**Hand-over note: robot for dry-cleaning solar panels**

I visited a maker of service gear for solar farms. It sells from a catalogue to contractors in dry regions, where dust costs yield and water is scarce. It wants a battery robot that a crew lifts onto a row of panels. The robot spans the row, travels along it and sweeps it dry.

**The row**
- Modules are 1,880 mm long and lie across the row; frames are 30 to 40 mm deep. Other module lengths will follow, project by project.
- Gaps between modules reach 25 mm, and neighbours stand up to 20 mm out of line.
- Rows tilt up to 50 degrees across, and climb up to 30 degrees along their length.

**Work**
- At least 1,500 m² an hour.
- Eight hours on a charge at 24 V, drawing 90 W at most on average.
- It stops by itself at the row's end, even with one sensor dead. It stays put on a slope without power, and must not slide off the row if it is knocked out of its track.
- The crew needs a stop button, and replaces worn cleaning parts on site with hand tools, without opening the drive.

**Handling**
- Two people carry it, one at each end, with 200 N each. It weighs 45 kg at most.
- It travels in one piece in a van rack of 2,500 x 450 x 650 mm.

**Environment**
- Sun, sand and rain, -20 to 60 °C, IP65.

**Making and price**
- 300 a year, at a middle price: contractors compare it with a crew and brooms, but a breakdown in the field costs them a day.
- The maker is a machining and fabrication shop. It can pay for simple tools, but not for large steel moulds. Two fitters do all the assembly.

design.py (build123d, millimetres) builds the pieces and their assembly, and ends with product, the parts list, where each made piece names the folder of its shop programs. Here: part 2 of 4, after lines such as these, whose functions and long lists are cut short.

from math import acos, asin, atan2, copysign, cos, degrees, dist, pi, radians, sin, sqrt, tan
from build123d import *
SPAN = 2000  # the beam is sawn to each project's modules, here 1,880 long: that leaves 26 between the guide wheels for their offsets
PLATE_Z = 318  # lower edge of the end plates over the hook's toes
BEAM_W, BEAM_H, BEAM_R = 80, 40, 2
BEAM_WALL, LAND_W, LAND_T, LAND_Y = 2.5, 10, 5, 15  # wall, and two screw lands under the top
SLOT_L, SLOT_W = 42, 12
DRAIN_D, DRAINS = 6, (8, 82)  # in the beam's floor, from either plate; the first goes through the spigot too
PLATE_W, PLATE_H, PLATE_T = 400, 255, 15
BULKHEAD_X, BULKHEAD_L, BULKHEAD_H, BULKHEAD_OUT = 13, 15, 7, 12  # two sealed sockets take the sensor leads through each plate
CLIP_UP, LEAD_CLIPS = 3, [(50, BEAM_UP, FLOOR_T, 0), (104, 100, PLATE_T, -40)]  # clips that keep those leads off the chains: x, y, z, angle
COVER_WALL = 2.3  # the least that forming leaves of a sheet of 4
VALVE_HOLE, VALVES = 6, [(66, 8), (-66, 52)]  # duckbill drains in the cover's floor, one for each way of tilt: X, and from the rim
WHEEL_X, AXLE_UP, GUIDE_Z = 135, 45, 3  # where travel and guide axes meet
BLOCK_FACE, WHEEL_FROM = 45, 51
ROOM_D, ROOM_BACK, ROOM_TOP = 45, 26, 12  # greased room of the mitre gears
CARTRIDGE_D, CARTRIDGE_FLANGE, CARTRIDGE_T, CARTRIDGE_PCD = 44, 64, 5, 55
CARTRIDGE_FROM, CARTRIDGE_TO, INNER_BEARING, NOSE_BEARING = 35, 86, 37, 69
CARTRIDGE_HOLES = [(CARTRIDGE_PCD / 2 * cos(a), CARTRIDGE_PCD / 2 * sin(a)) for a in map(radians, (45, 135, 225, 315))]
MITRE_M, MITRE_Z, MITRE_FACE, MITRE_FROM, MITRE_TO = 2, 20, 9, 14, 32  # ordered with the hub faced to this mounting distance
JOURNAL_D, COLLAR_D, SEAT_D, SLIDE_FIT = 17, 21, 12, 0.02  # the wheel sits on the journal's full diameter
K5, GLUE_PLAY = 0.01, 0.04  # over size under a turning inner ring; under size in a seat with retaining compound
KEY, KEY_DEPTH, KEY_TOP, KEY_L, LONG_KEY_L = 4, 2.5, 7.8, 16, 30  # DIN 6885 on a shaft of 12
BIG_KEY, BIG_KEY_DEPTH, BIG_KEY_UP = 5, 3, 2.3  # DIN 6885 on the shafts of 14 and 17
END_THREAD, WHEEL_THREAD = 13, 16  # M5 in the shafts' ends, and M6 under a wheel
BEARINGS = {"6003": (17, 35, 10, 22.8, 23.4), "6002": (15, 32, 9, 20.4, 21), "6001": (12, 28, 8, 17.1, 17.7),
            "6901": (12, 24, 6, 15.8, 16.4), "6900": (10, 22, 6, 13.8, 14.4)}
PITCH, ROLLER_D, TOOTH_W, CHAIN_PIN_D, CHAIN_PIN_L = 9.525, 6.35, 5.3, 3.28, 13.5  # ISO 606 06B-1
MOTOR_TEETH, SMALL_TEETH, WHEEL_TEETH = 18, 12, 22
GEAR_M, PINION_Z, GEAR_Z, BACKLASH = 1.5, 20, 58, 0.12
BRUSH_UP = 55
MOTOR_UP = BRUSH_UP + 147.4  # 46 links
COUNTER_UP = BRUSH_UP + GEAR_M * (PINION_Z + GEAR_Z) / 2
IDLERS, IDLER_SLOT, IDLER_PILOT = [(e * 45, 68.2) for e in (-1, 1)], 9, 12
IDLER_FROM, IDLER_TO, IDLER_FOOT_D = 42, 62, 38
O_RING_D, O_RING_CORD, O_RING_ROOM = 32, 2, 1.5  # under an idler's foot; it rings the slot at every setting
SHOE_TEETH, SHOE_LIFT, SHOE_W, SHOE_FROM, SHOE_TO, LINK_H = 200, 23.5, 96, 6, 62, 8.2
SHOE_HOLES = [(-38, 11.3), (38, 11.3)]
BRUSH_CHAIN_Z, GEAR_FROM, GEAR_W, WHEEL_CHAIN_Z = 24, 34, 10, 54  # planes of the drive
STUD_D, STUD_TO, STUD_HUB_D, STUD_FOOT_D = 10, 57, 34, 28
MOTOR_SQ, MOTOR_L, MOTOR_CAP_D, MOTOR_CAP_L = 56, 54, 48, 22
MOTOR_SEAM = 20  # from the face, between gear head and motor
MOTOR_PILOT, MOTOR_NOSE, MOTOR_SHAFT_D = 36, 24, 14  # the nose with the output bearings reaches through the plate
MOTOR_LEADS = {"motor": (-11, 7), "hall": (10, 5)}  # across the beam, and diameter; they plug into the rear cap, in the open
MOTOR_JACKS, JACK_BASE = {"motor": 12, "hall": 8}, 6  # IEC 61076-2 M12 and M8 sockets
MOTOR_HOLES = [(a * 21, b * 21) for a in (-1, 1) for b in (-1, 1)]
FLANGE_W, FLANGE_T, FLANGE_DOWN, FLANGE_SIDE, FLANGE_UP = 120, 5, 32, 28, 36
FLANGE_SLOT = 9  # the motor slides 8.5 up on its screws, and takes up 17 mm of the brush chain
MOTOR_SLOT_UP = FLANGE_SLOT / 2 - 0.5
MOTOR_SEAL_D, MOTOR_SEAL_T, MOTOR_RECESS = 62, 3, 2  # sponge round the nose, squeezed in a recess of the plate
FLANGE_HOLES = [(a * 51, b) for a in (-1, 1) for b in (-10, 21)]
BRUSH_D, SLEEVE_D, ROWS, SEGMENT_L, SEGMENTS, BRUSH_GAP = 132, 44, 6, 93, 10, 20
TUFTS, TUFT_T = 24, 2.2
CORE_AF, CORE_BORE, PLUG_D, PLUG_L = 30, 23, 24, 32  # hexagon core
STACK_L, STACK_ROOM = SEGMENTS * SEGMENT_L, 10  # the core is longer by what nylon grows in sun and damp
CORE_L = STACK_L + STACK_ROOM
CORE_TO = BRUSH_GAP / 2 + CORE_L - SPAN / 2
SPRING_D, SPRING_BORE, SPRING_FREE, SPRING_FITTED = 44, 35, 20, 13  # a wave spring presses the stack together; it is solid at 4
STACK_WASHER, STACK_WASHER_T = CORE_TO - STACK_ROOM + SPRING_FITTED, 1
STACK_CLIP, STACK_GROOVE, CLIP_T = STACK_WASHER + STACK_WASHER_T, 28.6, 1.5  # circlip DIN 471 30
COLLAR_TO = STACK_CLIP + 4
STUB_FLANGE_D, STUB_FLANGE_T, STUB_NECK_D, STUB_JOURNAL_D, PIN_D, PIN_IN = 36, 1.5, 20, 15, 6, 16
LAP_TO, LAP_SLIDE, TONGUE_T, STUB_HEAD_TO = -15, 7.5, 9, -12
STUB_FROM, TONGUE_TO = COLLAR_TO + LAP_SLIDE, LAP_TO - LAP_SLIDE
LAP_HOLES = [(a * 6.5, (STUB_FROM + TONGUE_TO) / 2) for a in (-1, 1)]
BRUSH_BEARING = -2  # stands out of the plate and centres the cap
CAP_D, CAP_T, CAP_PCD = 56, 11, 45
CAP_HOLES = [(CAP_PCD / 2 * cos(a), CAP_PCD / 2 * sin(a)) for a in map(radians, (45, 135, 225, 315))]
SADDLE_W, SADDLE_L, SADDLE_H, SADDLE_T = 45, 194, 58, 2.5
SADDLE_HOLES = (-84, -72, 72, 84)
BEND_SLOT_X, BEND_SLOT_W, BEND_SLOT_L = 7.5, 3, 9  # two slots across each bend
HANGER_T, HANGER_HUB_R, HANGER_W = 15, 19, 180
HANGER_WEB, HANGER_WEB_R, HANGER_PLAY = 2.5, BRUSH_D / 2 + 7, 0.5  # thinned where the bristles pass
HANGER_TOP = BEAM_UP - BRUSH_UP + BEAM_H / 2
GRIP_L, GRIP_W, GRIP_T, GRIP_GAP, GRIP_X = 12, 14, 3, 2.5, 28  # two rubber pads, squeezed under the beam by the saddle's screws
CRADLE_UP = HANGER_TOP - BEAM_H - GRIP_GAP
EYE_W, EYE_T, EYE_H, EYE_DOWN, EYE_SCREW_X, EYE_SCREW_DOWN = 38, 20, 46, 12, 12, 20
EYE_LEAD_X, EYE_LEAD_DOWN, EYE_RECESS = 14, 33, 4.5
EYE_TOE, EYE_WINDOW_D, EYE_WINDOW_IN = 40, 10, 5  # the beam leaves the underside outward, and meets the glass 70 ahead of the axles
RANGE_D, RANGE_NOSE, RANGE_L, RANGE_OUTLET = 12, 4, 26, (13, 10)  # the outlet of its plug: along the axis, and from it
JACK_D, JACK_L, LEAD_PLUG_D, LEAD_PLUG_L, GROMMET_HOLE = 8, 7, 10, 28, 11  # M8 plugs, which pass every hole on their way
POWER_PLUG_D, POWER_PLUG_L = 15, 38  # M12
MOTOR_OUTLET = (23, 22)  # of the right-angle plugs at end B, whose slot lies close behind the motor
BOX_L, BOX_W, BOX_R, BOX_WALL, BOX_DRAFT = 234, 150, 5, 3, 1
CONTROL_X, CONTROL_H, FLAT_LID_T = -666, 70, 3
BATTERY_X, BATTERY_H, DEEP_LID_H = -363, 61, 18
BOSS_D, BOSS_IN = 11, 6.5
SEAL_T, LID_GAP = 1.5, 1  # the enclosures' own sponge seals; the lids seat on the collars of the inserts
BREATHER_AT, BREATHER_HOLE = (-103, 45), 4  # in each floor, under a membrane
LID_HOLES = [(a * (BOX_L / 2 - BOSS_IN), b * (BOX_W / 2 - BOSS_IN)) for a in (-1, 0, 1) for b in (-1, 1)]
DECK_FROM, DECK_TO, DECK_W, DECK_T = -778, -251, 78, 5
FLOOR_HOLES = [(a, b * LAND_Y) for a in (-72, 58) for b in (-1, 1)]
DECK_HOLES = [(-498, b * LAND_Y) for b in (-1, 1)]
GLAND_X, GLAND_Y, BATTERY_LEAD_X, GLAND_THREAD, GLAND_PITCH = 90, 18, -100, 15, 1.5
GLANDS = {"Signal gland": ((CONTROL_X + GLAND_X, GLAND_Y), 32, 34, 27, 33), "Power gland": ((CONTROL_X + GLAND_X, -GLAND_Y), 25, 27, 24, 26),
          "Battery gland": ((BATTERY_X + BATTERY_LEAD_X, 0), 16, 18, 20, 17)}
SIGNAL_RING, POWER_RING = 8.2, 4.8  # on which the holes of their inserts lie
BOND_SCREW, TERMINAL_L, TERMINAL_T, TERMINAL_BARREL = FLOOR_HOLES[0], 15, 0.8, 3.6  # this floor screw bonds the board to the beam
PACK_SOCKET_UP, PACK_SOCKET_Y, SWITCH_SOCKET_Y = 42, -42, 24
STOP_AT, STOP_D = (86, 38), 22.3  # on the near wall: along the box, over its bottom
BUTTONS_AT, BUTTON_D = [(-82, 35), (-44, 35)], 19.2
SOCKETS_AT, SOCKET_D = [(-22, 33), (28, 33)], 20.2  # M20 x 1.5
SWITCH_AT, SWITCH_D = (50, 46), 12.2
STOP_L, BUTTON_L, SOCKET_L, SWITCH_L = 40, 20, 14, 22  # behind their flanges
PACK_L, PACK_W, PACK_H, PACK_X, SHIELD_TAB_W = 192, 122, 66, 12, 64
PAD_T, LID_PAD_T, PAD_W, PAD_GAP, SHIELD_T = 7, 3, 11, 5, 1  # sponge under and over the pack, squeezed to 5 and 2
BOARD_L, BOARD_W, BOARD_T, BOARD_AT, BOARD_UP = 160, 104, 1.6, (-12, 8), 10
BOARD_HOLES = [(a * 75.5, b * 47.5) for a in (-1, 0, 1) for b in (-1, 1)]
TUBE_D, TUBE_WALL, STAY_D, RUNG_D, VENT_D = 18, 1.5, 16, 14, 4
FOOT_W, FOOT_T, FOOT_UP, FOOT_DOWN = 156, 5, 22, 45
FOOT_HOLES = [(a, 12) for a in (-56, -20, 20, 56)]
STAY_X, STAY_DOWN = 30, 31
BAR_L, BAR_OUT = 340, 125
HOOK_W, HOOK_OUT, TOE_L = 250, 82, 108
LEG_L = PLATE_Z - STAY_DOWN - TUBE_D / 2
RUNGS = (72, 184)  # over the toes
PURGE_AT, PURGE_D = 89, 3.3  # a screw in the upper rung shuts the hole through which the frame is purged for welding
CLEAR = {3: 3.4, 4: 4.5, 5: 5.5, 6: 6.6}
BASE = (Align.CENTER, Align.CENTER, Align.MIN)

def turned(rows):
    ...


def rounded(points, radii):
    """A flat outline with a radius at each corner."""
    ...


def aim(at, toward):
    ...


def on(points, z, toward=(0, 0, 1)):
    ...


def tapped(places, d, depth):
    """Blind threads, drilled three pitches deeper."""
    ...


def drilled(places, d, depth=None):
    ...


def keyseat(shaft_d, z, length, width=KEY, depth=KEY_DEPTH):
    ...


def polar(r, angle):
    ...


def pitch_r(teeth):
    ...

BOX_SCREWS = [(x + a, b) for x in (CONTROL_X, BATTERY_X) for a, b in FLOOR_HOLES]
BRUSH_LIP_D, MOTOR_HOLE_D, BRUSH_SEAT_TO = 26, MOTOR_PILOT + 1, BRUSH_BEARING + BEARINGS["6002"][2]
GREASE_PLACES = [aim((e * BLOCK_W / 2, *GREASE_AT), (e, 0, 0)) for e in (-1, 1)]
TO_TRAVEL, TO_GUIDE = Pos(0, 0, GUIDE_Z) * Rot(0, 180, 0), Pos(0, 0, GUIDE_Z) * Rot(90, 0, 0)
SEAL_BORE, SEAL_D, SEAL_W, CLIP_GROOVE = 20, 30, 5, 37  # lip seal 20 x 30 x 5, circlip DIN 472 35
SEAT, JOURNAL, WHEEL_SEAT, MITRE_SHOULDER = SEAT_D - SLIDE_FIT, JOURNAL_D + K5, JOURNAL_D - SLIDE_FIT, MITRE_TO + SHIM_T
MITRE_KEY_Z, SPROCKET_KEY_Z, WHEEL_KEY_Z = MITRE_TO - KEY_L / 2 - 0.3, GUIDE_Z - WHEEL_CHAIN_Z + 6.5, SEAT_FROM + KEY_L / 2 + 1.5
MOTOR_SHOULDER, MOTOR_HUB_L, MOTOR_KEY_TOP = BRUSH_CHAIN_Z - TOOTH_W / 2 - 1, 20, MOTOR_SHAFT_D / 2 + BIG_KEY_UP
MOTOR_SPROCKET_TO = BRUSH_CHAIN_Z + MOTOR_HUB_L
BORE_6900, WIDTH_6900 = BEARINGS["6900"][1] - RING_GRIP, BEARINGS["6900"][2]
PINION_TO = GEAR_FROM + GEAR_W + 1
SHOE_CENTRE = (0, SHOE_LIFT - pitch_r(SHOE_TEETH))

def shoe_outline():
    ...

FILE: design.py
def make_chain_shoe():
    with BuildPart() as shoe:
        extrude(shoe_outline(), SHOE_TO - PLATE_T)
        drilled(on(SHOE_HOLES, 0), CLEAR[5])
    return shoe.part


def make_motor_flange():
    side = [(FLANGE_W / 2, -FLANGE_DOWN), (FLANGE_W / 2, FLANGE_SIDE), (38, FLANGE_SIDE), (24, FLANGE_UP)]
    radii = [10, 6, 10, 14]
    with BuildPart() as flange:
        extrude(rounded(side + [(-x, y) for x, y in side[::-1]], radii + radii[::-1]), FLANGE_T)
        Hole(MOTOR_PILOT / 2 + 0.1)
        with BuildSketch():
            with Locations(*[(x, y - MOTOR_SLOT_UP) for x, y in FLANGE_HOLES]):
                SlotCenterToCenter(FLANGE_SLOT, CLEAR[5], rotation=90)
        extrude(amount=FLANGE_T, mode=Mode.SUBTRACT)
        with Locations(*on(MOTOR_HOLES, FLANGE_T)):
            CounterSinkHole(CLEAR[5] / 2, 5.6, counter_sink_angle=90)
    return flange.part


def make_motor_seal():
    """It hugs the motor's nose, and rings the plate's opening at every setting."""
    with BuildPart() as seal:
        with BuildSketch():
            Circle(MOTOR_SEAL_D / 2)
            Circle(MOTOR_PILOT / 2 - 0.5, mode=Mode.SUBTRACT)
        extrude(amount=MOTOR_SEAL_T)
    return seal.part


def chain_run(wheels, first_angle):
    """A chain anticlockwise round wheels (x, y, teeth, side); side is -1 for a wheel outside the loop.
    Gives its rollers, and the angle at which each wheel takes them when the first stands at first_angle."""
    radii = [side * pitch_r(teeth) for x, y, teeth, side in wheels]
    strands = []
    for k, (a, b) in enumerate(zip(wheels, wheels[1:] + wheels[:1])):
        ra, rb = radii[k], radii[(k + 1) % len(wheels)]
        way = atan2(b[1] - a[1], b[0] - a[0]) - asin((rb - ra) / dist(a[:2], b[:2]))
        strands.append((way - pi / 2, *(Vector(c[0], c[1]) + Vector(*polar(r, way - pi / 2)) for c, r in ((a, ra), (b, rb)))))
    wraps = [(w[3] * (strands[k][0] - strands[k - 1][0])) % (2 * pi) * w[2] / (2 * pi) for k, w in enumerate(wheels)]
    straight = sum((q - p).length for _, p, q in strands)
    links = 2 * round((sum(wraps) + straight / PITCH) / 2)
    pitch = straight / (links - sum(wraps))
    ahead = (radians(first_angle) - strands[-1][0]) * wheels[0][2] / (2 * pi) % 1
    rollers, angles = [], []
    for k, (x, y, teeth, side) in enumerate(wheels):
        entry, step = strands[k - 1][0], side * 2 * pi / teeth
        angles.append(degrees(entry + ahead * step) + 90 * (1 - side))
        while ahead < wraps[k]:
            rollers.append(Vector(x, y) + Vector(*polar(radii[k], entry + ahead * step)))
            ahead += 1
        ahead -= wraps[k]
        _, p, q = strands[k]
        while ahead < (q - p).length / pitch:
            rollers.append(p + (q - p).normalized() * ahead * pitch)
            ahead += 1
        ahead -= (q - p).length / pitch
    return rollers, angles


BRUSH_ANGLE = 270  # the laps face down
COUNTER_ANGLE = 270 - (0.5 - (90 - BRUSH_ANGLE) * PINION_Z / 360) * 360 / GEAR_Z
BRUSH_ROLLERS, (_, MOTOR_ANGLE) = chain_run([(0, BRUSH_UP, SMALL_TEETH, 1), (0, MOTOR_UP, MOTOR_TEETH, 1)], BRUSH_ANGLE)
WHEEL_ROLLERS, CHAIN_ANGLES = chain_run(
    [(0, COUNTER_UP, SMALL_TEETH, 1), (*IDLERS[0], SMALL_TEETH, -1), (-WHEEL_X, AXLE_UP, WHEEL_TEETH, 1), (*SHOE_CENTRE, SHOE_TEETH, -1),
     (WHEEL_X, AXLE_UP, WHEEL_TEETH, 1), (*IDLERS[1], SMALL_TEETH, -1)], COUNTER_ANGLE)
IDLER_ANGLES, WHEEL_ANGLES = CHAIN_ANGLES[1::4], CHAIN_ANGLES[2::2]


def roller_chain(rollers):
    links = [Pos((p + q) / 2) * Rot(0, 0, degrees(atan2((q - p).Y, (q - p).X))) for p, q in zip(rollers, rollers[1:] + rollers[:1])]
    with BuildPart() as chain:
        for pair, inside in ((links[0::2], 2.9), (links[1::2], 4.1)):
            with BuildSketch(Plane.XY.offset(inside), Plane.XY.offset(-inside - 1.2)):
                with Locations(*pair):
                    SlotCenterToCenter(PITCH, LINK_H if inside < 4 else 7.6)
            extrude(amount=1.2)
        with Locations(*rollers):
            Cylinder(ROLLER_D / 2, 5.8)
            Cylinder(CHAIN_PIN_D / 2, CHAIN_PIN_L)
    return chain.part


def make_brush_chain():
    return roller_chain(BRUSH_ROLLERS)


def make_wheel_chain():
    return roller_chain(WHEEL_ROLLERS)


JACK_FACE = -MOTOR_L - MOTOR_CAP_L - JACK_BASE


def make_gearmotor_case():
    """Output bearings in the nose, two planetary stages and a flat outer-rotor motor in the body, the brake in the rear cap."""
    with BuildPart() as case:
        with BuildSketch():
            RectangleRounded(MOTOR_SQ, MOTOR_SQ, 7)
        extrude(amount=-MOTOR_L)
        chamfer(case.edges().group_by(Axis.Z)[0], 1.5)
        with BuildSketch(Plane.XY.offset(-MOTOR_SEAM)):
            Rectangle(2 * MOTOR_SQ, 2 * MOTOR_SQ)
            RectangleRounded(MOTOR_SQ - 1.6, MOTOR_SQ - 1.6, 6.2, mode=Mode.SUBTRACT)
        extrude(amount=-1, mode=Mode.SUBTRACT)
        with BuildSketch(Plane.XY.offset(-MOTOR_L)):
            Circle(MOTOR_CAP_D / 2)
        extrude(amount=-MOTOR_CAP_L)
        fillet(case.edges().group_by(Axis.Z)[0], 4)
        for kind, (x, _) in MOTOR_LEADS.items():
            with BuildSketch(Plane((x, 0, -MOTOR_L - MOTOR_CAP_L))):
                RegularPolygon(MOTOR_JACKS[kind] / 2 + 1, 6, major_radius=False)
            extrude(amount=-JACK_BASE)
            with Locations((x, 0, JACK_FACE - JACK_L)):
                Cylinder(MOTOR_JACKS[kind] / 2, JACK_L, align=BASE)
        Cylinder(MOTOR_PILOT / 2, MOTOR_NOSE, align=BASE)
        chamfer(case.edges().group_by(Axis.Z)[-1], 1)
        drilled([Pos(0, 0, MOTOR_NOSE)], 17.1, MOTOR_NOSE)
        tapped(on(MOTOR_HOLES, 0), 5, 10)
        with Locations(*on(MOTOR_HOLES, -MOTOR_L - 1)):  # tie screws
            Cylinder(3, 2)
    return case.part


MOTOR_SHAFT_TO, MOTOR_KEY_Z = MOTOR_SPROCKET_TO - 0.5, (MOTOR_SHOULDER + MOTOR_SPROCKET_TO) / 2


def make_gearmotor_shaft():
    d = MOTOR_SHAFT_D - SLIDE_FIT
    with BuildPart() as shaft:
        revolve(turned([(0, 0.1 - FLANGE_T), (17, 0.1 - FLANGE_T), (17, MOTOR_SHOULDER), (d, MOTOR_SHOULDER), (d, MOTOR_SHAFT_TO, 0.5), (0, MOTOR_SHAFT_TO)]), Axis.Z)
        keyseat(MOTOR_SHAFT_D, MOTOR_KEY_Z, KEY_L, BIG_KEY, BIG_KEY_DEPTH)
        tapped([Pos(0, 0, MOTOR_SHAFT_TO)], 5, END_THREAD)
    return shaft.part


# ================================================================ brush
def core_section():
    with BuildSketch() as section:
        RegularPolygon(CORE_AF / 2, 6, major_radius=False)
        fillet(section.vertices(), 2)
        Circle(CORE_BORE / 2, mode=Mode.SUBTRACT)
    return section.sketch


def make_brush_core():
    with BuildPart() as core:
        extrude(core_section(), -CORE_L)
        drilled([Pos(), aim((0, 0, -CORE_L), (0, 0, -1))], PLUG_D, PLUG_L + 3)
        drilled([aim((0, 0, -PIN_IN), (0, 1, 0))], PIN_D)
    return core.part


STUB_TO, STUB_KEY_Z = PINION_TO - 0.5, PINION_TO - 2.5 - LONG_KEY_L / 2
PLUG = PLUG_D - GLUE_PLAY
DRIVE_STUB = [(0, STUB_FROM), (STUB_FLANGE_D, STUB_FROM, 0.3), (STUB_FLANGE_D, STUB_HEAD_TO, 0.3), (STUB_NECK_D, STUB_HEAD_TO),
              (STUB_NECK_D, BRUSH_BEARING, 0.5), (STUB_JOURNAL_D + K5, BRUSH_BEARING), (STUB_JOURNAL_D + K5, BRUSH_SEAT_TO - 0.3, 0.3),
              (SEAT, BRUSH_SEAT_TO - 0.3), (SEAT, STUB_TO, 0.5), (0, STUB_TO)]
# The plug's head is no wider than the core, so the segments slide off over it once the circlip is out.
COLLAR, STACK_GROOVE_TO = CORE_AF - 0.1, STACK_CLIP + CLIP_T + 0.1
DRIVE_PLUG = [(0, CORE_TO - PLUG_L), (PLUG, CORE_TO - PLUG_L, 1), (PLUG, CORE_TO), (COLLAR, CORE_TO, 0.3), (COLLAR, STACK_CLIP), (STACK_GROOVE, STACK_CLIP),
              (STACK_GROOVE, STACK_GROOVE_TO), (COLLAR, STACK_GROOVE_TO), (COLLAR, TONGUE_TO, 0.5), (0, TONGUE_TO)]
# The idle stub counts from the core's inner end; its bearing floats in the hanger.
IDLE_BEARING = -BRUSH_GAP / 2 + 1
IDLE_STUB = [(0, IDLE_BEARING), (SEAT_D + K5, IDLE_BEARING, 0.5), (SEAT_D + K5, IDLE_BEARING + 6), (15, IDLE_BEARING + 6), (15, -STUB_FLANGE_T),
             (STUB_FLANGE_D, -STUB_FLANGE_T, 0.3), (STUB_FLANGE_D, 0, 0.3), (PLUG, 0), (PLUG, PLUG_L, 1), (0, PLUG_L)]
CAP_SEAL_D, CAP_SEAL_W = 28, 6  # lip seal 20 x 28 x 6
CAP_RECESS_D = BEARINGS["6002"][1] + 0.08
BEARING_CAP = [(CAP_SEAL_D, -CAP_T, 0.5), (CAP_D, -CAP_T, 0.5), (CAP_D, 0, 0.5), (CAP_RECESS_D, 0, 0.3), (CAP_RECESS_D, BRUSH_BEARING), (CAP_SEAL_D, BRUSH_BEARING)]


def make_drive_stub():
    with BuildPart() as stub:
        revolve(turned(DRIVE_STUB), Axis.Z)
        keyseat(SEAT_D, STUB_KEY_Z, LONG_KEY_L)
        tapped([Pos(0, 0, STUB_TO)], 5, END_THREAD)
        with Locations((0, 0, LAP_TO)):
            Box(STUB_FLANGE_D, 2 * STUB_FLANGE_D, CORE_AF, align=(Align.MIN, Align.CENTER, Align.MAX), mode=Mode.SUBTRACT)
        drilled([aim((0, y, z), (1, 0, 0)) for y, z in LAP_HOLES], 6)
    return stub.part


def make_drive_plug():
    with BuildPart() as plug:
        revolve(turned(DRIVE_PLUG), Axis.Z)
        with Locations((-CORE_AF / 2, 0, COLLAR_TO), (TONGUE_T + CORE_AF / 2, 0, COLLAR_TO)):
            Box(CORE_AF, 2 * CORE_AF, CORE_AF, align=BASE, mode=Mode.SUBTRACT)
        drilled([aim((0, y, z), (1, 0, 0)) for y, z in LAP_HOLES], CLEAR[6])
        drilled([aim((0, 0, CORE_TO - PIN_IN), (0, 1, 0))], PIN_D)
    return plug.part


def make_idle_stub():
    with BuildPart() as stub:
        revolve(turned(IDLE_STUB), Axis.Z)
    return stub.part


def make_bearing_cap():
    with BuildPart() as cap:
        revolve(turned(BEARING_CAP), Axis.Z)
        drilled(on(CAP_HOLES, 0), CLEAR[4])
    return cap.part


def make_brush_segment(lean=0):
    """Six rows of tufts on a sleeve; each row winds on by one row's spacing, left-handed."""
    pitch, root, twist = SEGMENT_L / TUFTS, SLEEVE_D / 2 - 1, 360 / ROWS / SEGMENT_L
    row = [Rot(0, 0, -z * twist) * Pos(root, 0, z) * Rot(0, lean * (1 - z / SEGMENT_L), 0) for z in ((k + 0.5) * pitch for k in range(TUFTS))]
    with BuildPart() as segment:
        with BuildSketch():
            Circle(SLEEVE_D / 2)
            RegularPolygon(CORE_AF / 2 + 0.15, 6, major_radius=False, mode=Mode.SUBTRACT)
        extrude(amount=SEGMENT_L)
        with PolarLocations(0, ROWS), Locations(*row):
            Box(BRUSH_D / 2 - root, TUFT_T, pitch - 0.4, align=(Align.MIN, Align.CENTER, Align.CENTER))
    return segment.part


def hanger_outline():
    """A yoke that cradles the beam, about the brush's axis."""
    side = [(HANGER_HUB_R - 5, 0), (HANGER_HUB_R - 5, CRADLE_UP - 24), (HANGER_W / 2, CRADLE_UP - 4), (HANGER_W / 2, HANGER_TOP),
            (BEAM_W / 2 + HANGER_PLAY, HANGER_TOP), (BEAM_W / 2 + HANGER_PLAY, CRADLE_UP)]
    radii = [0, 20, 8, 1, 1, 4.2]
    yoke = rounded(side + [(-x, y) for x, y in side[::-1]], radii + radii[::-1])
    with BuildSketch() as outline:
        add(yoke)
        Circle(HANGER_HUB_R)
        fillet([v for v in outline.vertices() if 5 < v.Y < HANGER_HUB_R], 10)
    return outline.sketch.face()


def make_hanger():
    with BuildPart() as hanger:
        extrude(hanger_outline(), HANGER_T / 2, both=True)
        with BuildSketch(Plane.XY.offset(HANGER_WEB / 2), Plane.XY.offset(-HANGER_WEB / 2 - HANGER_T)):
            Circle(HANGER_WEB_R)
            Circle(HANGER_HUB_R + 1, mode=Mode.SUBTRACT)
        extrude(amount=HANGER_T, mode=Mode.SUBTRACT)
        with Locations(*[aim((0, 0, e * HANGER_T / 2), (0, 0, e)) for e in (-1, 1)]):
            CounterSinkHole(BEARINGS["6901"][1] / 2, BEARINGS["6901"][1] / 2 + 0.5, HANGER_T, 90)
        tapped([aim((x, HANGER_TOP, 0), (0, 1, 0)) for x in SADDLE_HOLES], 5, 12)
    return hanger.part


def make_hanger_pad():
    with BuildPart() as pad:
        Box(GRIP_L, GRIP_W, GRIP_T, align=BASE)
    return pad.part


def make_saddle():
    with BuildPart() as saddle:
        with BuildSketch(Plane.YZ):
            with Locations((0, SADDLE_T - SADDLE_H)):
                RectangleRounded(SADDLE_L, 2 * SADDLE_H, 2 * SADDLE_T)
                RectangleRounded(SADDLE_L - 2 * SADDLE_T, 2 * (SADDLE_H - SADDLE_T), SADDLE_T, mode=Mode.SUBTRACT)
        extrude(amount=SADDLE_W / 2, both=True)
        split(bisect_by=Plane.XY.offset(SADDLE_T - SADDLE_H))
        fillet(saddle.edges().filter_by(Axis.Y).group_by(Axis.Z)[0], 3)
        drilled(on([(0, y) for y in SADDLE_HOLES], 0), CLEAR[5])
        drilled([aim((e * EYE_SCREW_X, 0, SADDLE_T - EYE_SCREW_DOWN), (0, 1, 0)) for e in (-1, 1)], CLEAR[4])
        drilled([aim((-e * EYE_LEAD_X, e * SADDLE_L / 2, SADDLE_T - EYE_LEAD_DOWN), (0, e, 0)) for e in (-1, 1)], GROMMET_HOLE, SADDLE_T + 1)
        with Locations(*[(a * BEND_SLOT_X, b * SADDLE_L / 2, SADDLE_T) for a in (-1, 1) for b in (-1, 1)]):
            Box(BEND_SLOT_W, 2 * BEND_SLOT_L, 2 * BEND_SLOT_L, mode=Mode.SUBTRACT)
    return saddle.part


EYE_JACK = (EYE_LEAD_X, EYE_SCREW_DOWN - EYE_LEAD_DOWN)


def make_row_end_sensor():
    """Optical: it looks ahead at the modules through a slanted window, sunk in its underside against dust. Its socket is at the back."""
    with BuildPart() as sensor:
        with BuildSketch():
            with Locations((0, EYE_SCREW_DOWN - EYE_DOWN - EYE_H / 2)):
                RectangleRounded(EYE_W, EYE_H, 3)
        extrude(amount=EYE_T)
        chamfer(sensor.edges().group_by(Axis.Z)[-1], 1)
        with Locations((-EYE_SCREW_X, 0, EYE_T), (EYE_SCREW_X, 0, EYE_T)):
            CounterBoreHole(CLEAR[4] / 2, 4, EYE_RECESS)
        with Locations(Pos(0, EYE_SCREW_DOWN - EYE_DOWN - EYE_H, EYE_T / 2) * Rot(90 - EYE_TOE, 0, 0)):
            Cylinder(EYE_WINDOW_D / 2, 2 * EYE_WINDOW_IN, mode=Mode.SUBTRACT)
        with Locations((*EYE_JACK, -JACK_L)):
            Cylinder(JACK_D / 2, JACK_L, align=BASE)
    return sensor.part


# ================================================================ boxes
BOX_SLOPE = tan(radians(BOX_DRAFT))
INSERT_L, INSERT_FLANGE, BOSS_CORE_D, BOSS_PLUG = 6, 5, 6.2, 9
BOARD_BOSSES = [(BOARD_AT[0] + x, BOARD_AT[1] + y) for x, y in BOARD_HOLES]


def box_room(inset):
    """The plan of a box at its rim, less its six screw bosses."""
    with BuildSketch() as room:
        RectangleRounded(BOX_L - 2 * inset, BOX_W - 2 * inset, BOX_R - inset)
        for x, y in LID_HOLES:
            with Locations((x + 10 * ((x > 0) - (x < 0)), y + 10 * ((y > 0) - (y < 0)))):
                RectangleRounded(BOSS_D + 20 * (x != 0), BOSS_D + 20, BOSS_D / 2 - 0.5, mode=Mode.SUBTRACT)
        fillet([v for v in room.vertices() if abs(abs(v.X) - BOX_L / 2 + inset) < 1e-4 or abs(abs(v.Y) - BOX_W / 2 + inset) < 1e-4], 2.5)
    return room.sketch.face()


def box_shell(height):
    """A catalogue enclosure's tub, with its rim at z = 0 and its floor below."""
    room = box_room(BOX_WALL)
    with BuildPart() as shell:
        with BuildSketch():
            RectangleRounded(BOX_L, BOX_W, BOX_R)
        extrude(amount=-height, taper=BOX_DRAFT)
        fillet(shell.edges().group_by(Axis.Z)[0], 2)
        extrude(room, BOX_WALL - height, taper=BOX_DRAFT, mode=Mode.SUBTRACT)
        fillet(shell.edges().filter_by_position(Axis.Z, BOX_WALL - height - 0.01, BOX_WALL - height + 0.01), 1)
    return shell.part


def box_tub(height):
    shell = box_shell(height)
    with BuildPart() as tub:
        add(Pos(0, 0, height) * shell)
        with Locations(*LID_HOLES):  # the bosses are cored from below
            Cone(BOSS_CORE_D / 2, BOSS_CORE_D / 2 - (height - BOSS_PLUG) * BOX_SLOPE / 2, height - BOSS_PLUG, align=BASE, mode=Mode.SUBTRACT)
        with Locations(*on(LID_HOLES, height)):
            Cylinder(INSERT_FLANGE / 2, LID_GAP, align=BASE)
        drilled(on(LID_HOLES, height + LID_GAP), 3, INSERT_L + LID_GAP + 1)
        drilled(on(FLOOR_HOLES, BOX_WALL), CLEAR[5], BOX_WALL)
        drilled(on([BREATHER_AT], BOX_WALL), BREATHER_HOLE, BOX_WALL)
    return tub.part


def wall_place(height, along, up, side):
    """On a box's outside, square to its near wall or to its end toward A."""
    lean, tilt = (height - up) * BOX_SLOPE, -BOX_SLOPE
    if side == "near":
        return Location(Plane((along, lean - BOX_W / 2, up), x_dir=(1, 0, 0), z_dir=(0, -1, tilt)))
    return Location(Plane((lean - BOX_L / 2, along, up), x_dir=(0, -1, 0), z_dir=(-1, 0, tilt)))


STOP_PLACE = wall_place(CONTROL_H, *STOP_AT, "near")
BUTTON_PLACES = [wall_place(CONTROL_H, *at, "near") for at in BUTTONS_AT]
SOCKET_PLACES = [wall_place(CONTROL_H, *at, "end") for at in SOCKETS_AT]
SWITCH_PLACE = wall_place(BATTERY_H, *SWITCH_AT, "end")
CONTROL_GLANDS, BATTERY_GLANDS = ("Signal gland", "Power gland"), ("Battery gland",)
CONTROL_WALL_HOLES = [(STOP_PLACE, STOP_D), *[(at, BUTTON_D) for at in BUTTON_PLACES], *[(at, SOCKET_D) for at in SOCKET_PLACES]]


def gland_holes(box_x, names):
    for (x, y), d, *_ in map(GLANDS.get, names):
        drilled([Pos(x - box_x, y, BOX_WALL)], d + 0.2, BOX_WALL)


def make_control_box():
    tub = box_tub(CONTROL_H)
    with BuildPart() as box:
        add(tub)
        with Locations(*on(BOARD_BOSSES, BOX_WALL)):
            Cone(3.5, 3.25, BOARD_UP - BOX_WALL, align=BASE)
        drilled(on(BOARD_BOSSES, BOARD_UP), 2.3, BOARD_UP - BOX_WALL + 0.5)
        gland_holes(CONTROL_X, CONTROL_GLANDS)
        for at, d in CONTROL_WALL_HOLES:
            drilled([at * Pos(0, 0, 1)], d, BOX_WALL + 2)
    return box.part


def make_battery_box():
    tub = box_tub(BATTERY_H)
    with BuildPart() as box:
        add(tub)
        gland_holes(BATTERY_X, BATTERY_GLANDS)
        drilled([SWITCH_PLACE * Pos(0, 0, 1)], SWITCH_D, BOX_WALL + 2)
    return box.part


def make_battery_lid():
    shell = box_shell(DEEP_LID_H)
    with BuildPart() as lid:
        add(Rot(180, 0, 0) * shell)
        with Locations(*on(LID_HOLES, BOX_WALL)):
            Cone(3.1, 3.4, DEEP_LID_H - BOX_WALL, align=BASE, mode=Mode.SUBTRACT)
        drilled(on(LID_HOLES, BOX_WALL), CLEAR[3], BOX_WALL)
    return lid.part


def make_control_lid():
    with BuildPart() as lid:
        with BuildSketch():
            RectangleRounded(BOX_L, BOX_W, BOX_R)
        extrude(amount=FLAT_LID_T)
        with Locations(*on(LID_HOLES, FLAT_LID_T)):
            CounterSinkHole(CLEAR[3] / 2, 3.36, counter_sink_angle=90)
    return lid.part


def make_lid_gasket():
    room = box_room(BOX_WALL + 0.5)
    with BuildPart() as gasket:
        with BuildSketch():
            RectangleRounded(BOX_L, BOX_W, BOX_R)
            add(room, mode=Mode.SUBTRACT)
            with Locations(*LID_HOLES):
                Circle(INSERT_FLANGE / 2, mode=Mode.SUBTRACT)
        extrude(amount=SEAL_T)
    return gasket.part


def make_deck():
    with BuildPart() as deck:
        with BuildSketch():
            with Locations(((DECK_FROM + DECK_TO) / 2, 0)):
                RectangleRounded(DECK_TO - DECK_FROM, DECK_W, 5)
            with Locations((CONTROL_X - 7, 0), (BATTERY_X - 7, 0)):
                RectangleRounded(106, 46, 8, mode=Mode.SUBTRACT)
        extrude(amount=DECK_T)
        drilled(on(BOX_SCREWS + DECK_HOLES, 0), CLEAR[5])
        for at, d, *_ in GLANDS.values():
            drilled([Pos(*at)], d)
    return deck.part


# Each lead from the board: its diameter, the angle of its hole in the gland's insert, the height of its arch in the box,
# and the height at which it runs over the beam's middle
POWER_LEADS = {"motor A": (7, 150, 50, -8), "motor B": (7, 270, 54, -8), "battery": (7, 30, 56, -8)}
SIGNAL_LEADS = {"hall A": (5, 157.5, 64, -1.5), "hall B": (5, 67.5, 64, -1.5), "eye 1": (4, 292.5, 62, -15), "eye 2": (4, 112.5, 44, -15),
                "range A1": (4, 202.5, 52, 3.5), "range A2": (4, 247.5, 64, 8), "range B1": (4, 337.5, 68, 3.5), "range B2": (4, 22.5, 66, 8)}
GLAND_HOLES = {"Power gland": [(polar(POWER_RING, radians(angle)), d) for d, angle, *_ in POWER_LEADS.values()],
               "Signal gland": [(polar(SIGNAL_RING, radians(angle)), d) for d, angle, *_ in SIGNAL_LEADS.values()],
               "Battery gland": [((0, 0), POWER_LEADS["battery"][0])]}
# Service loops lie flat in the beam, each at its own height. A fold gives a range lead 140 to spare, for the 110 that a carriage
# is drawn off to reach its plugs; a bay gives a motor's lead 60, to unplug it and to slide the motor.
# How far each begins and ends before the motor's slot, and half its width
FOLD, BAY = (110, 55, 27), (165, 110, 25)
EYE_LANE = 22  # from the beam's middle, where a row end sensor's lead turns to its grommet


def make_battery_pad(thickness=PAD_T):
    """A frame, which presses near the walls and does not bow the lid."""
    with BuildPart() as pad:
        with BuildSketch():
            RectangleRounded(PACK_L, PACK_W, 5)
            RectangleRounded(PACK_L - 2 * PAD_W, PACK_W - 2 * PAD_W, 3, mode=Mode.SUBTRACT)
            with Locations(*[(x - PACK_X, y) for x, y in FLOOR_HOLES]):
                Circle(6, mode=Mode.SUBTRACT)
        extrude(amount=thickness)
    return pad.part


def make_lid_pad():
    return make_battery_pad(LID_PAD_T)


SHIELD_L = round(BOX_L - 2 * BOX_WALL - 2 * (BATTERY_H - BOX_WALL - PAD_GAP) * BOX_SLOPE - 0.6, 1)

def make_battery_shield():
    """Stuck under the pack: it keeps the floor's screw heads off it, and its tabs stop it between the end walls."""
    with BuildPart() as shield:
        with BuildSketch():
            RectangleRounded(PACK_L, PACK_W, 5)
            with Locations((-PACK_X, 0)):
                RectangleRounded(SHIELD_L, SHIELD_TAB_W, 3)
            with Locations((BATTERY_LEAD_X - PACK_X - 6, 0)):
                RectangleRounded(36, 24, 5, mode=Mode.SUBTRACT)
        extrude(amount=SHIELD_T)
    return shield.part


PACK_PLUG, SWITCH_PLUG, PACK_PLUG_IN = (20, 16, 22), (9, 12, 12), 5
PACK_SOCKET, SWITCH_SOCKET = (Location(Plane((-PACK_L / 2, y, PACK_SOCKET_UP), x_dir=(0, -1, 0), z_dir=(-1, 0, 0))) for y in (PACK_SOCKET_Y, SWITCH_SOCKET_Y))


def keyed_nose(more=0):
    """The outline of an XT60 plug, whose two cut corners key it."""
    side = [(-7.8 - more, 4 + more), (5 + more, 4 + more), (7.8 + more, 1.5)]
    return rounded(side + [(x, -y) for x, y in side[::-1]], [0] * 6)


def switch_nose(more=0):
    """The outline of a two-pole signal plug, keyed by one cut corner."""
    w, h = 2.5 + more, 3.5 + more
    return rounded([(-w, -h), (w, -h), (w, h - 1.5), (w - 1.5, h), (-w, h)], [0] * 5)


def make_battery():
    with BuildPart() as pack:
        Box(PACK_L, PACK_W, PACK_H, align=BASE)
        fillet(pack.edges(), 3)
        extrude(PACK_SOCKET * keyed_nose(), -PACK_PLUG_IN, mode=Mode.SUBTRACT)
        extrude(SWITCH_SOCKET * switch_nose(), -PACK_PLUG_IN, mode=Mode.SUBTRACT)
    return pack.part


def make_battery_plug():
    with BuildPart() as plug:
        Box(*PACK_PLUG, align=BASE)
        fillet(plug.edges(), 2)
        extrude(keyed_nose(0.01), -PACK_PLUG_IN)
    return plug.part


def make_switch_plug():
    with BuildPart() as plug:
        Box(*SWITCH_PLUG, align=BASE)
        fillet(plug.edges(), 1)
        extrude(switch_nose(0.01), -PACK_PLUG_IN)
    return plug.part


def make_controller_board():
    with BuildPart() as board:
        with BuildSketch():
            Rectangle(BOARD_L, BOARD_W)
        extrude(amount=BOARD_T)
        drilled(on(BOARD_HOLES, 0), 3.2)
    return board.part


def panel_part(rows, hollow=None):
    """A round fitting with the wall's outer face at z = 0."""
    with BuildPart() as fitting:
        revolve(turned([(0, rows[0][1]), *rows, (0, rows[-1][1])]), Axis.Z)
        if hollow:
            drilled([Pos(0, 0, rows[-1][1])], *hollow)
    return fitting.part


def make_stop_button():
    return panel_part([(21, -STOP_L, 1), (21, -12), (22, -12), (22, 0), (29, 0), (29, 5, 1), (20, 5), (20, 9), (34, 11), (34, 19, 1.5), (22, 21)])


def make_push_button():
    return panel_part([(17, -BUTTON_L, 1), (17, -11), (19, -11), (19, 0), (25, 0), (25, 1.5, 0.5), (21, 1.5), (21, 0.7)])


def keyed_socket(bore, keys):
    """Bore and keys differ between the charger's socket and the service socket, so neither takes the other's plug."""
    with BuildPart() as socket:
        revolve(turned([(0, -SOCKET_L), (20, -SOCKET_L, 0.5), (20, 0), (26, 0), (26, 9), (24, 9), (24, 14), (26, 14), (26, 30, 2.5), (bore, 30), (bore, 22), (0, 22)]), Axis.Z)
        with BuildSketch():
            RegularPolygon(14, 6, major_radius=False)
        extrude(amount=7)
        with BuildSketch(Plane.XY.offset(22)):
            with PolarLocations(bore / 2, keys, 90):
                Rectangle(2.4, 2)
        extrude(amount=6)
    return socket.part


def make_panel_socket():
    return keyed_socket(15, 1)


def make_service_socket():
    return keyed_socket(12, 3)


def make_main_switch():
    with BuildPart() as switch:
        revolve(turned([(0, -SWITCH_L), (11.5, -SWITCH_L), (11.5, -9), (12, -9), (12, 0), (18, 0), (18, 4, 1), (9, 4), (9, 20), (0, 20)]), Axis.Z)
        with BuildSketch(Plane.XY.offset(20)):
            with Locations((-7, 0)):
                SlotOverall(40, 11)
        extrude(amount=9, taper=5)
    return switch.part


def make_range_sensor():
    with BuildPart() as sensor:
        revolve(turned([(0, 0.5 - RANGE_NOSE), (9, 0.5 - RANGE_NOSE), (9, -RANGE_NOSE), (RANGE_D, -RANGE_NOSE, 0.5), (RANGE_D, RANGE_L), (JACK_D, RANGE_L),
                        (JACK_D, RANGE_L + JACK_L, 0.5), (0, RANGE_L + JACK_L)]), Axis.Z)
        with BuildSketch(Plane.XY.offset(RANGE_L)):
            RegularPolygon(6.5, 6, major_radius=False)
        extrude(amount=-4)
    return sensor.part


def lead_plug(jack, d, rows):
    """An M8 or M12 plug with its mouth at z = 0."""
    return turned([(0, JACK_L + 0.5), (jack, JACK_L + 0.5), (jack, 0), (d, 0, 0.3), *rows, (0, rows[-1][1])])


def straight_plug(jack, d, length):
    with BuildPart() as plug:
        revolve(lead_plug(jack, d, [(d, 10), (d - 1, 10), (d - 1, length - 7), (d - 4, length)]), Axis.Z)
    return plug.part


def angled_plug(jack, d, along, out):
    with BuildPart() as plug:
        revolve(lead_plug(jack, d, [(d, along + d / 2, 1)]), Axis.Z)
        with BuildSketch(Plane.YZ):
            with Locations((0, along)):
                Circle(d / 2 - 2)
        extrude(amount=out)
    return plug.part


def make_lead_plug():
    return straight_plug(JACK_D, LEAD_PLUG_D, LEAD_PLUG_L)


def make_sensor_plug():
    return angled_plug(JACK_D, LEAD_PLUG_D, *RANGE_OUTLET)


def make_motor_plug():
    return straight_plug(MOTOR_JACKS["motor"], POWER_PLUG_D, POWER_PLUG_L)


def make_angled_motor_plug():
    return angled_plug(MOTOR_JACKS["motor"], POWER_PLUG_D, *MOTOR_OUTLET)


def make_angled_hall_plug():
    return angled_plug(MOTOR_JACKS["hall"], LEAD_PLUG_D, *MOTOR_OUTLET)


def make_lead_socket():
    """A right-angle bulkhead socket, with its own lead to a range sensor."""
    with BuildPart() as socket:
        revolve(turned([(0, -BULKHEAD_L - JACK_L), (JACK_D, -BULKHEAD_L - JACK_L, 0.5), (JACK_D, -BULKHEAD_L), (12, -BULKHEAD_L, 0.5), (12, 0),
                        (18, 0), (18, BULKHEAD_H, 0.5), (0, BULKHEAD_H)]), Axis.Z)
        with BuildSketch(Plane.YZ):
            with Locations((0, BULKHEAD_H / 2)):
                Circle(2.8)
        extrude(amount=BULKHEAD_OUT)
    return socket.part


def make_gland(name):
    """Its thread points to -z. The cap nut squeezes the insert round each lead, which seals it and takes its pull."""
    _, d, flats, height, _ = GLANDS[name]
    rows = [(0, 0), (d - 6, 0), (d - 6, -GLAND_THREAD, 1), (d, -GLAND_THREAD, 0.5), (d, 0), (d + 4, 0), (d + 4, 1), (d, 1), (d, height, 3), (0, height)]
    with BuildPart() as gland:
        revolve(turned(rows), Axis.Z)
        for z, length in ((1, 4), (9, height - 13)):
            with BuildSketch(Plane.XY.offset(z)):
                RegularPolygon(flats / 2, 6, major_radius=False)
                Circle(0.55 * flats, mode=Mode.INTERSECT)
            extrude(amount=length)
        drilled([aim((0, 0, 0), (0, 0, -1))], d - 6, 10)
        for at, lead_d in GLAND_HOLES[name]:
            drilled([Pos(*at)], lead_d)
    return gland.part


def make_ring_terminal():
    with BuildPart() as terminal:
        with BuildSketch():
            Circle(5)
            Rectangle(TERMINAL_L, TERMINAL_BARREL - 1, align=(Align.MIN, Align.CENTER))
            Circle(2.65, mode=Mode.SUBTRACT)
        extrude(amount=TERMINAL_T)
        with BuildSketch(Plane.YZ.offset(TERMINAL_L)):
            with Locations((0, TERMINAL_BARREL / 2)):
                Circle(TERMINAL_BARREL / 2)
        extrude(amount=-7)
    return terminal.part


# ================================================================ bar and hook
def tube(d, start, end, axis=Plane.XY):
    with BuildSketch(axis.offset(start)) as ring:
        Circle(d / 2)
        Circle(d / 2 - TUBE_WALL, mode=Mode.SUBTRACT)
    extrude(ring.sketch, end - start)


def notch(z, rotation):
    """The saddle cut where a tube meets a larger one."""
    with Locations((0, 0, z)):
        Cylinder(TUBE_D / 2, 2 * TUBE_D, rotation=rotation, mode=Mode.SUBTRACT)


def mitre(z, keep):
    split(bisect_by=Plane((0, 0, z), z_dir=keep))


NOTCH_IN = 5.5  # a notched tube ends this far from the larger tube's axis
RUNG_END = HOOK_W / 2 - NOTCH_IN - 1


def make_foot():
    with BuildPart() as foot:
        with BuildSketch():
            with Locations((0, (FOOT_UP - FOOT_DOWN) / 2)):
                RectangleRounded(FOOT_W, FOOT_UP + FOOT_DOWN, 8)
        extrude(amount=FOOT_T)
        drilled(on(FOOT_HOLES, 0), CLEAR[6])
        drilled(on([(-STAY_X, -STAY_DOWN), (STAY_X, -STAY_DOWN)], 0), 6)
    return foot.part


def stay(out):
    with BuildPart() as piece:
        tube(STAY_D, 0, out - NOTCH_IN)
        notch(out, (0, 90, 0))
    return piece.part


def make_bar_stay():
    return stay(BAR_OUT)


def make_hook_stay():
    return stay(HOOK_OUT)


BAR_DRAINS = [(TUBE_D / 2, 0, e * STAY_X) for e in (-1, 1)]  # under the stays, which slope toward the bar and drain through its open ends


def make_bar():
    with BuildPart() as bar:
        tube(TUBE_D, -BAR_L / 2, BAR_L / 2)
        drilled([aim(at, (1, 0, 0)) for at in BAR_DRAINS], DRAIN_D, TUBE_D / 2)
    return bar.part


def make_hook_rail():
    with BuildPart() as rail:
        tube(TUBE_D, -HOOK_W / 2 - TUBE_D, HOOK_W / 2 + TUBE_D)
        mitre(HOOK_W / 2, (0, 1, -1))
        mitre(-HOOK_W / 2, (0, 1, 1))
    return rail.part


def hook_leg(inward):
    """Stands on z = 0 with its toe toward -X; rail and rungs lie toward inward along Y."""
    with BuildPart() as leg:
        tube(TUBE_D, -TUBE_D, LEG_L + TUBE_D)
        mitre(0, (1, 0, 1))
        mitre(LEG_L, (0, -inward, -1))
        drilled([aim((0, inward * TUBE_D / 2, z), (0, inward, 0)) for z in RUNGS], VENT_D, 4)
    return leg.part


def make_near_leg():
    return hook_leg(1)


def make_far_leg():
    return hook_leg(-1)


def make_hook_toe():
    with BuildPart() as toe:
        tube(TUBE_D, -TOE_L, TUBE_D, Plane.YZ)
        mitre(0, (-1, 0, -1))
    return toe.part


def make_hook_rung():
    with BuildPart() as rung:
        tube(RUNG_D, -RUNG_END, RUNG_END)
        notch(HOOK_W / 2, (90, 0, 0))
        notch(-HOOK_W / 2, (90, 0, 0))
    return rung.part


PURGE = aim((0, RUNG_D / 2, -PURGE_AT), (0, 1, 0))


def make_upper_rung():
    plain = make_hook_rung()
    with BuildPart() as rung:
        add(plain)
        drilled([PURGE], PURGE_D, RUNG_D / 2)
    return rung.part


# ================================================================ standard parts
def ring(bore, d, width, chamfer=0):
    edge = (chamfer,) if chamfer else ()
    with BuildPart() as part:
        revolve(turned([(bore, 0), (d, 0, *edge), (d, width, *edge), (bore, width)]), Axis.Z)
    return part.part


def make_inner_ring(size):
    bore, d, width, inner, outer = BEARINGS[size]
    a, b = 0.4 * width - 0.08, 0.6 * width + 0.08
    with BuildPart() as race:
        revolve(turned([(bore, 0), (inner, 0), (inner, a), (inner - 1.6, a), (inner - 1.6, b), (inner, b), (inner, width), (bore, width)]), Axis.Z)
    return race.part


def make_outer_ring(size):
    bore, d, width, inner, outer = BEARINGS[size]
    a, b = 0.4 * width, 0.6 * width
    with BuildPart() as race:
        revolve(turned([(inner + 0.1, 0), (d, 0, 0.3), (d, width, 0.3), (inner + 0.1, width), (inner + 0.1, b), (inner - 1.5, b),
                        (inner - 1.5, a), (inner + 0.1, a)]), Axis.Z)
    return race.part


def make_lip_seal(bore, d, width):
    with BuildPart() as seal:
        revolve(turned([(d + 0.2, 0, 0.3), (d + 0.2, width, 0.3), (bore + 1, width), (bore + 1, width - 2), (bore - 0.3, 1.5), (bore + 1.5, 0.5),
                        (bore + 2.5, width - 1.5), (d - 2.5, width - 1.5), (d - 2.5, 0)]), Axis.Z)
    return seal.part


def make_circlip():
    with BuildPart() as clip:
        with BuildSketch():
            Circle(CLIP_GROOVE / 2)
            with Locations((0.6, 0)):
                Circle(CLIP_GROOVE / 2 - 2.8, mode=Mode.SUBTRACT)
            with Locations((CLIP_GROOVE / 2, 0)):
                Rectangle(10, 8, mode=Mode.SUBTRACT)
        extrude(amount=CLIP_T)
    return clip.part


def make_stack_circlip():
    with BuildPart() as clip:
        with BuildSketch():
            with Locations((-0.6, 0)):
                Circle(STACK_GROOVE / 2 + 2.9)
            Circle(STACK_GROOVE / 2, mode=Mode.SUBTRACT)
            with Locations((STACK_GROOVE / 2, 0)):
                Rectangle(10, 4, mode=Mode.SUBTRACT)
        extrude(amount=CLIP_T)
    return clip.part


def make_stack_spring():
    return ring(SPRING_BORE, SPRING_D, SPRING_FITTED)


def make_o_ring():
    with BuildPart() as o_ring:
        Torus((O_RING_D + O_RING_CORD) / 2, O_RING_CORD / 2)
    return o_ring.part


def make_key(width, length):
    with BuildPart() as key:
        with BuildSketch():
            SlotOverall(length, width)
        extrude(amount=width)
    return key.part


def make_nut(d, flats, height=4):
    with BuildPart() as nut:
        with BuildSketch():
            RegularPolygon(flats / 2, 6, major_radius=False)
            Circle(d / 2, mode=Mode.SUBTRACT)
        extrude(amount=height)
    return nut.part


def make_grommet(bore, hole, wall):
    with BuildPart() as grommet:
        revolve(turned([(bore, 1.5), (hole + 3, 1.5, 0.5), (hole + 3, 0), (hole + 0.2, 0), (hole + 0.2, -wall), (hole + 1.5, -wall),
                        (hole - 1, -wall - 1.5), (bore, -wall - 1.5)]), Axis.Z)
    return grommet.part


def make_drain_valve():
    """A duckbill: its lips open to water from inside, and are drawn shut"""
    waist, wall = VALVE_HOLE + 0.3, COVER_WALL + 0.5
    with BuildPart() as valve:
        revolve(turned([(0, 1), (3.5, 1), (3.5, -wall - 0.8), (VALVE_HOLE, -wall - 0.8), (VALVE_HOLE + 1.5, -wall), (waist, -wall),
                        (waist, 0), (VALVE_HOLE + 3, 0), (VALVE_HOLE + 3, 1.2), (5, 1.2), (1.5, 5), (0, 5)]), Axis.Z)
    return valve.part


def make_cable_clip():
    with BuildPart() as clip:
        Box(10, 14, 0.8, align=BASE)
        Box(6, 7, 2 * CLIP_UP + 0.4, align=BASE)
        drilled([aim((0, 0, CLIP_UP), (1, 0, 0))], 4)
    return clip.part


def make_breather():
    with BuildPart() as membrane:
        Cylinder(6, 0.3, align=BASE)
    return membrane.part


def make_slot_grommet(leads):
    with BuildPart() as grommet:
        with BuildSketch():
            SlotOverall(SLOT_L + 4, SLOT_W + 4)
        extrude(amount=1)
        with BuildSketch():
            SlotOverall(SLOT_L + 0.3, SLOT_W + 0.3)
        extrude(amount=-LAND_T)
        for x, d in leads:
            drilled([Pos(x, 0)], d)
    return grommet.part


def make_tube_plug():
    return panel_part([(TUBE_D - 2 * TUBE_WALL + 0.04, -12, 1), (TUBE_D - 2 * TUBE_WALL + 0.04, 0), (TUBE_D, 0), (TUBE_D, 3, 1)])


def make_screw(name):
    """ISO 4762 cap, ISO 7380 button, ISO 10642 countersunk and tapping screws."""
    kind, size = name.split()
    d, length = map(float, size.lstrip("M").split("x"))
    rows = [(0, -length), (d, -length, 0.12 * d)]
    if kind == "ISO4762":
        head, top = {3: 5.5, 4: 7, 5: 8.5, 6: 10, 8: 13}[d], d
        rows += [(d, 0), (head, 0), (head, top, 0.1 * d), (0, top)]
    elif kind == "ISO10642":
        top = 0
        rows += [(d, -0.62 * d), (2.24 * d, 0), (0, 0)]
    else:
        head, top = (10.5 if d == 6 else 1.9 * d), (0.55 if kind == "ISO7380" else 0.83) * d
        rows += [(d, 0), (head, 0), (head, 0.15 * top), (0.9 * head, 0.4 * top), (0.68 * head, 0.76 * top), (0.41 * head, top), (0, top)]
    with BuildPart() as screw:
        revolve(turned(rows), Axis.Z)
        with BuildSketch(Plane.XY.offset(top)):
            RegularPolygon((0.4 if kind == "ISO4762" else 0.3) * d, 6, major_radius=False)
        extrude(amount=-0.4 * d, mode=Mode.SUBTRACT)
    return screw.part


def make_dowel(d, length):
    return panel_part([(d, 0, d / 10), (d, length, d / 10)])


# ================================================================ where each copy goes, in the order of assembly
PLACES, BODIES, JOINS, ORDER = {}, {"frame": []}, [], []
ENDS = {"A": Rot(0, 0, 180) * Pos(SPAN / 2, 0, PLATE_Z) * Location(Plane.YZ), "B": Pos(SPAN / 2, 0, PLATE_Z) * Location(Plane.YZ)}
FLIP = Rot(180, 0, 0)
BEDDED, SQUEEZED = Pos(0, 0, -0.1), Pos(0, 0, 0.8)  # a rubber washer of 1, and what is screwed down on it
JOINTS, COUPLES, DRIVES = [], [], []


def point(at, x=0, y=0, z=0):
    return [round(v, 3) for v in (at * Pos(x, y, z)).position]


def heading(at, x=0, y=0, z=1):
    return [round(v, 5) for v in (at * Pos(x, y, z)).position - at.position]


def place(piece, at, body="frame"):
    PLACES.setdefault(piece, []).append(at)
    name = f"{piece}-{len(PLACES[piece])}"
    BODIES.setdefault(body, []).append(name)
    return name


def bring(steps, names, way, travel):
    steps.append({"put": list(names), "from": way, "travel": travel})


def fit(steps, piece, at, body="frame", side=1, travel=40, way=None, path=None):
    """Places one copy, or a list of them, coming from the +Z side of its place (side -1: the other side), or by a path."""
    places = at if isinstance(at, list) else [at]
    names = [place(piece, p, body) for p in places]
    if path:
        steps.append({"put": names, "path": path})
    elif steps:
        bring(steps, names, way or heading(places[0], z=side), travel)
    else:
        steps.append({"put": names})
    return names if isinstance(at, list) else names[0]


def screws(steps, size, frame, places, body="frame"):
    # Screws in metal carry a locking patch, which is not drawn
    return fit(steps, size, [frame * p for p in places], body, travel=float(size.split("x")[-1]) + 5)


def group(name, steps):
    ORDER.append({"group": name, "steps": steps})
    return ["@" + name]


def join(a, b, how):
    JOINS.append([a, b, how])


def bearing(steps, size, at, inner_body, outer_body, side, travel):
    rings = [place(f"Bearing {size} inner ring", at, inner_body), place(f"Bearing {size} outer ring", at, outer_body)]
    bring(steps, rings, heading(at, z=side), travel)
    return rings


def key(steps, shaft, z, body, piece="Key 4x16", shaft_d=SEAT_D, depth=KEY_DEPTH, path=None):
    return fit(steps, piece, shaft * Location(Plane((shaft_d / 2 - depth, 0, z), x_dir=(0, 0, 1), z_dir=(1, 0, 0))), body, travel=8, path=path)


def end_screw(steps, at, body):
    fit(steps, "End washer", at, body, travel=10)
    screws(steps, "Button screw M5x12", at, [Pos(0, 0, 2)], body)


def hinge(name, at, axis=(1, 0, 0)):
    JOINTS.append({"name": name, "type": "hinge", "on": "frame", "moves": name, "at": point(at), "axis": list(axis)})


def build_cartridge(body, frame, shaft, guide):
    """A cartridge with its bearings, seal, shaft and mitre gear."""
    steps = []
    housing = fit(steps, "Bearing cartridge", frame)
    rings = [bearing(steps, "6003", frame * Pos(0, 0, NOSE_BEARING), body, "frame", -1, 50)]
    fit(steps, "Circlip", frame * Pos(0, 0, NOSE_BEARING - CLIP_T), side=-1)
    spindle = fit(steps, "Guide shaft" if guide else "Travel shaft", shaft, body, -1, 80)
    if guide:
        rings.append(bearing(steps, "6003", frame * Pos(0, 0, INNER_BEARING), body, "frame", -1, 40))
    for inner, outer in rings:
        join(inner, spindle, "press")
    join(fit(steps, "Wheel seal", frame * Pos(0, 0, CARTRIDGE_TO) * FLIP, side=-1), housing, "press")
    fit(steps, "Mitre shim", shaft * Pos(0, 0, MITRE_TO), body, -1, 30 if guide else 95)
    key(steps, shaft, MITRE_KEY_Z, body)
    gear = fit(steps, "Mitre gear", shaft, body, -1, 30 if guide else 95)
    if guide:
        end_screw(steps, shaft * Pos(0, 0, MITRE_FROM) * FLIP, body)
    else:
        fit(steps, "Shaft spacer", shaft, body, -1, 75)
    return group(body + " cartridge", steps), gear


def build_corner(end, number):
    """A corner gearbox; gives its group, and the body and frame of each of its two shafts."""
    centre = ENDS[end] * Pos((2 * number - 3) * WHEEL_X, AXLE_UP)
    travel, guide, angle = f"travel {end}{number}", f"guide {end}{number}", WHEEL_ANGLES[number - 1]
    frames = {travel: centre * TO_TRAVEL, guide: centre * TO_GUIDE}
    shafts = {travel: frames[travel] * Rot(0, 0, 180 - angle), guide: frames[guide] * Rot(0, 0, angle + 180 / MITRE_Z)}
    built = {body: build_cartridge(body, frames[body], shafts[body], body == guide) for body in frames}
    steps = []
    fit(steps, "Corner block", centre)
    # The shaft slides through this inner ring, and its end screw clamps the ring between two spacers.
    bearing(steps, "6001", centre * Pos(0, 0, ROOM_BACK), travel, "frame", -1, 85)
    for body, frame in frames.items():
        bring(steps, built[body][0], heading(frame), 110)
        screws(steps, "Cap screw M4x12", frame, on(CARTRIDGE_HOLES, BLOCK_FACE + CARTRIDGE_T))
    for at in GREASE_PLACES:
        screws(steps, "Button screw M6x12", centre, [at])
    hinge(travel, frames[travel])
    hinge(guide, frames[guide], (0, 0, 1))
    COUPLES.append({"follows": guide, "drive": travel, "ratio": 1 if end == "A" else -1, "between": [built[guide][1], built[travel][1]]})
    return group(f"corner {end}{number}", steps), centre, shafts


def build_wheel(body, shaft):
    steps = []
    hub, tyre = fit(steps, "Guide hub" if body.startswith("guide") else "Wheel hub", shaft, body), place("Tyre", shaft, body)
    steps.append({"put": [tyre], "in_place": "poured"})  # it is pressed and cured onto the primed hub
    join(tyre, hub, "overmould")
    return group(body + " wheel", steps)


def build_stud(body, frame, angle, with_gear):
    """A sprocket on two bearings on a fixed stud: an idler, or the countershaft with its gear."""
    steps, turning = [], frame * Rot(0, 0, angle)
    sprocket, gear = fit(steps, "Stud sprocket" if with_gear else "Idler sprocket", turning, body), None
    if with_gear:
        key(steps, turning, GEAR_FROM + GEAR_W / 2, body, "Key 4x8", STUD_HUB_D)
        gear = fit(steps, "Gear", turning, body, -1, 20)
        join(gear, sprocket, "glue")  # retaining compound; the key carries the torque
    first, last = (GEAR_FROM, STUD_TO) if with_gear else (IDLER_FROM, IDLER_TO)
    for z, side in ((first, -1), (last - WIDTH_6900 - 0.1, 1)):
        inner, outer = bearing(steps, "6900", frame * Pos(0, 0, z), "frame", body, side, 20)
        join(outer, sprocket, "press")
    hinge(body, frame)
    return group(body + " cluster", steps), sprocket, gear


def mount_cluster(steps, cluster, tip):
    """The inner rings slide on, and are kept by the washer."""
    bring(steps, cluster, heading(tip), 40)
    fit(steps, "Washer M6", tip, travel=10)
    screws(steps, "Button screw M6x12", tip, [Pos(0, 0, 1.6)])


def brush_frame(end):
    return ENDS[end] * Pos(0, BRUSH_UP) * Rot(0, 0, BRUSH_ANGLE)


def build_brush_half(end):
    steps, body, shaft = [], f"brush {end}", brush_frame(end)
    inner_end = shaft * Pos(0, 0, CORE_TO - CORE_L)
    core = fit(steps, "Brush core", shaft * Pos(0, 0, CORE_TO), body)
    plug, idle = fit(steps, "Drive plug", shaft, body), fit(steps, "Idle stub", inner_end, body, -1)
    pin = fit(steps, "Dowel pin", shaft * aim((0, 1 - CORE_AF / 2, CORE_TO - PIN_IN), (0, 1, 0)), body)
    for k in range(SEGMENTS - 1):
        fit(steps, "Brush segment" if k else "Inner brush segment", inner_end * Pos(0, 0, k * SEGMENT_L), body, travel=CORE_L - k * SEGMENT_L + 40)
    fit(steps, "Outer brush segment", inner_end * Pos(0, 0, STACK_L) * FLIP, body, -1, SEGMENT_L + 50)
    for piece, z in (("Stack spring", STACK_WASHER - SPRING_FITTED), ("Stack washer", STACK_WASHER), ("Stack circlip", STACK_CLIP)):
        fit(steps, piece, shaft * Pos(0, 0, z), body, travel=45)
    inner, outer = bearing(steps, "6901", inner_end * Pos(0, 0, IDLE_BEARING), body, "frame", -1, 15)
    for piece in (plug, idle):
        join(piece, core, "glue")  # retaining compound
    join(pin, plug, "press")  # m6 in H7, drawn at its nominal size
    join(inner, idle, "press")
    return group(body + " half", steps)


def build_hanger():
    steps, axis = [], Pos(0, 0, PLATE_Z + BRUSH_UP)
    hanger = fit(steps, "Hanger", axis * Location(Plane.YZ))
    for pad in fit(steps, "Hanger pad", [axis * Pos(0, e * GRIP_X, CRADLE_UP) * Rot(0, 0, 90) for e in (-1, 1)], travel=50):
        join(pad, hanger, "glue")
    return group("hanger", steps)
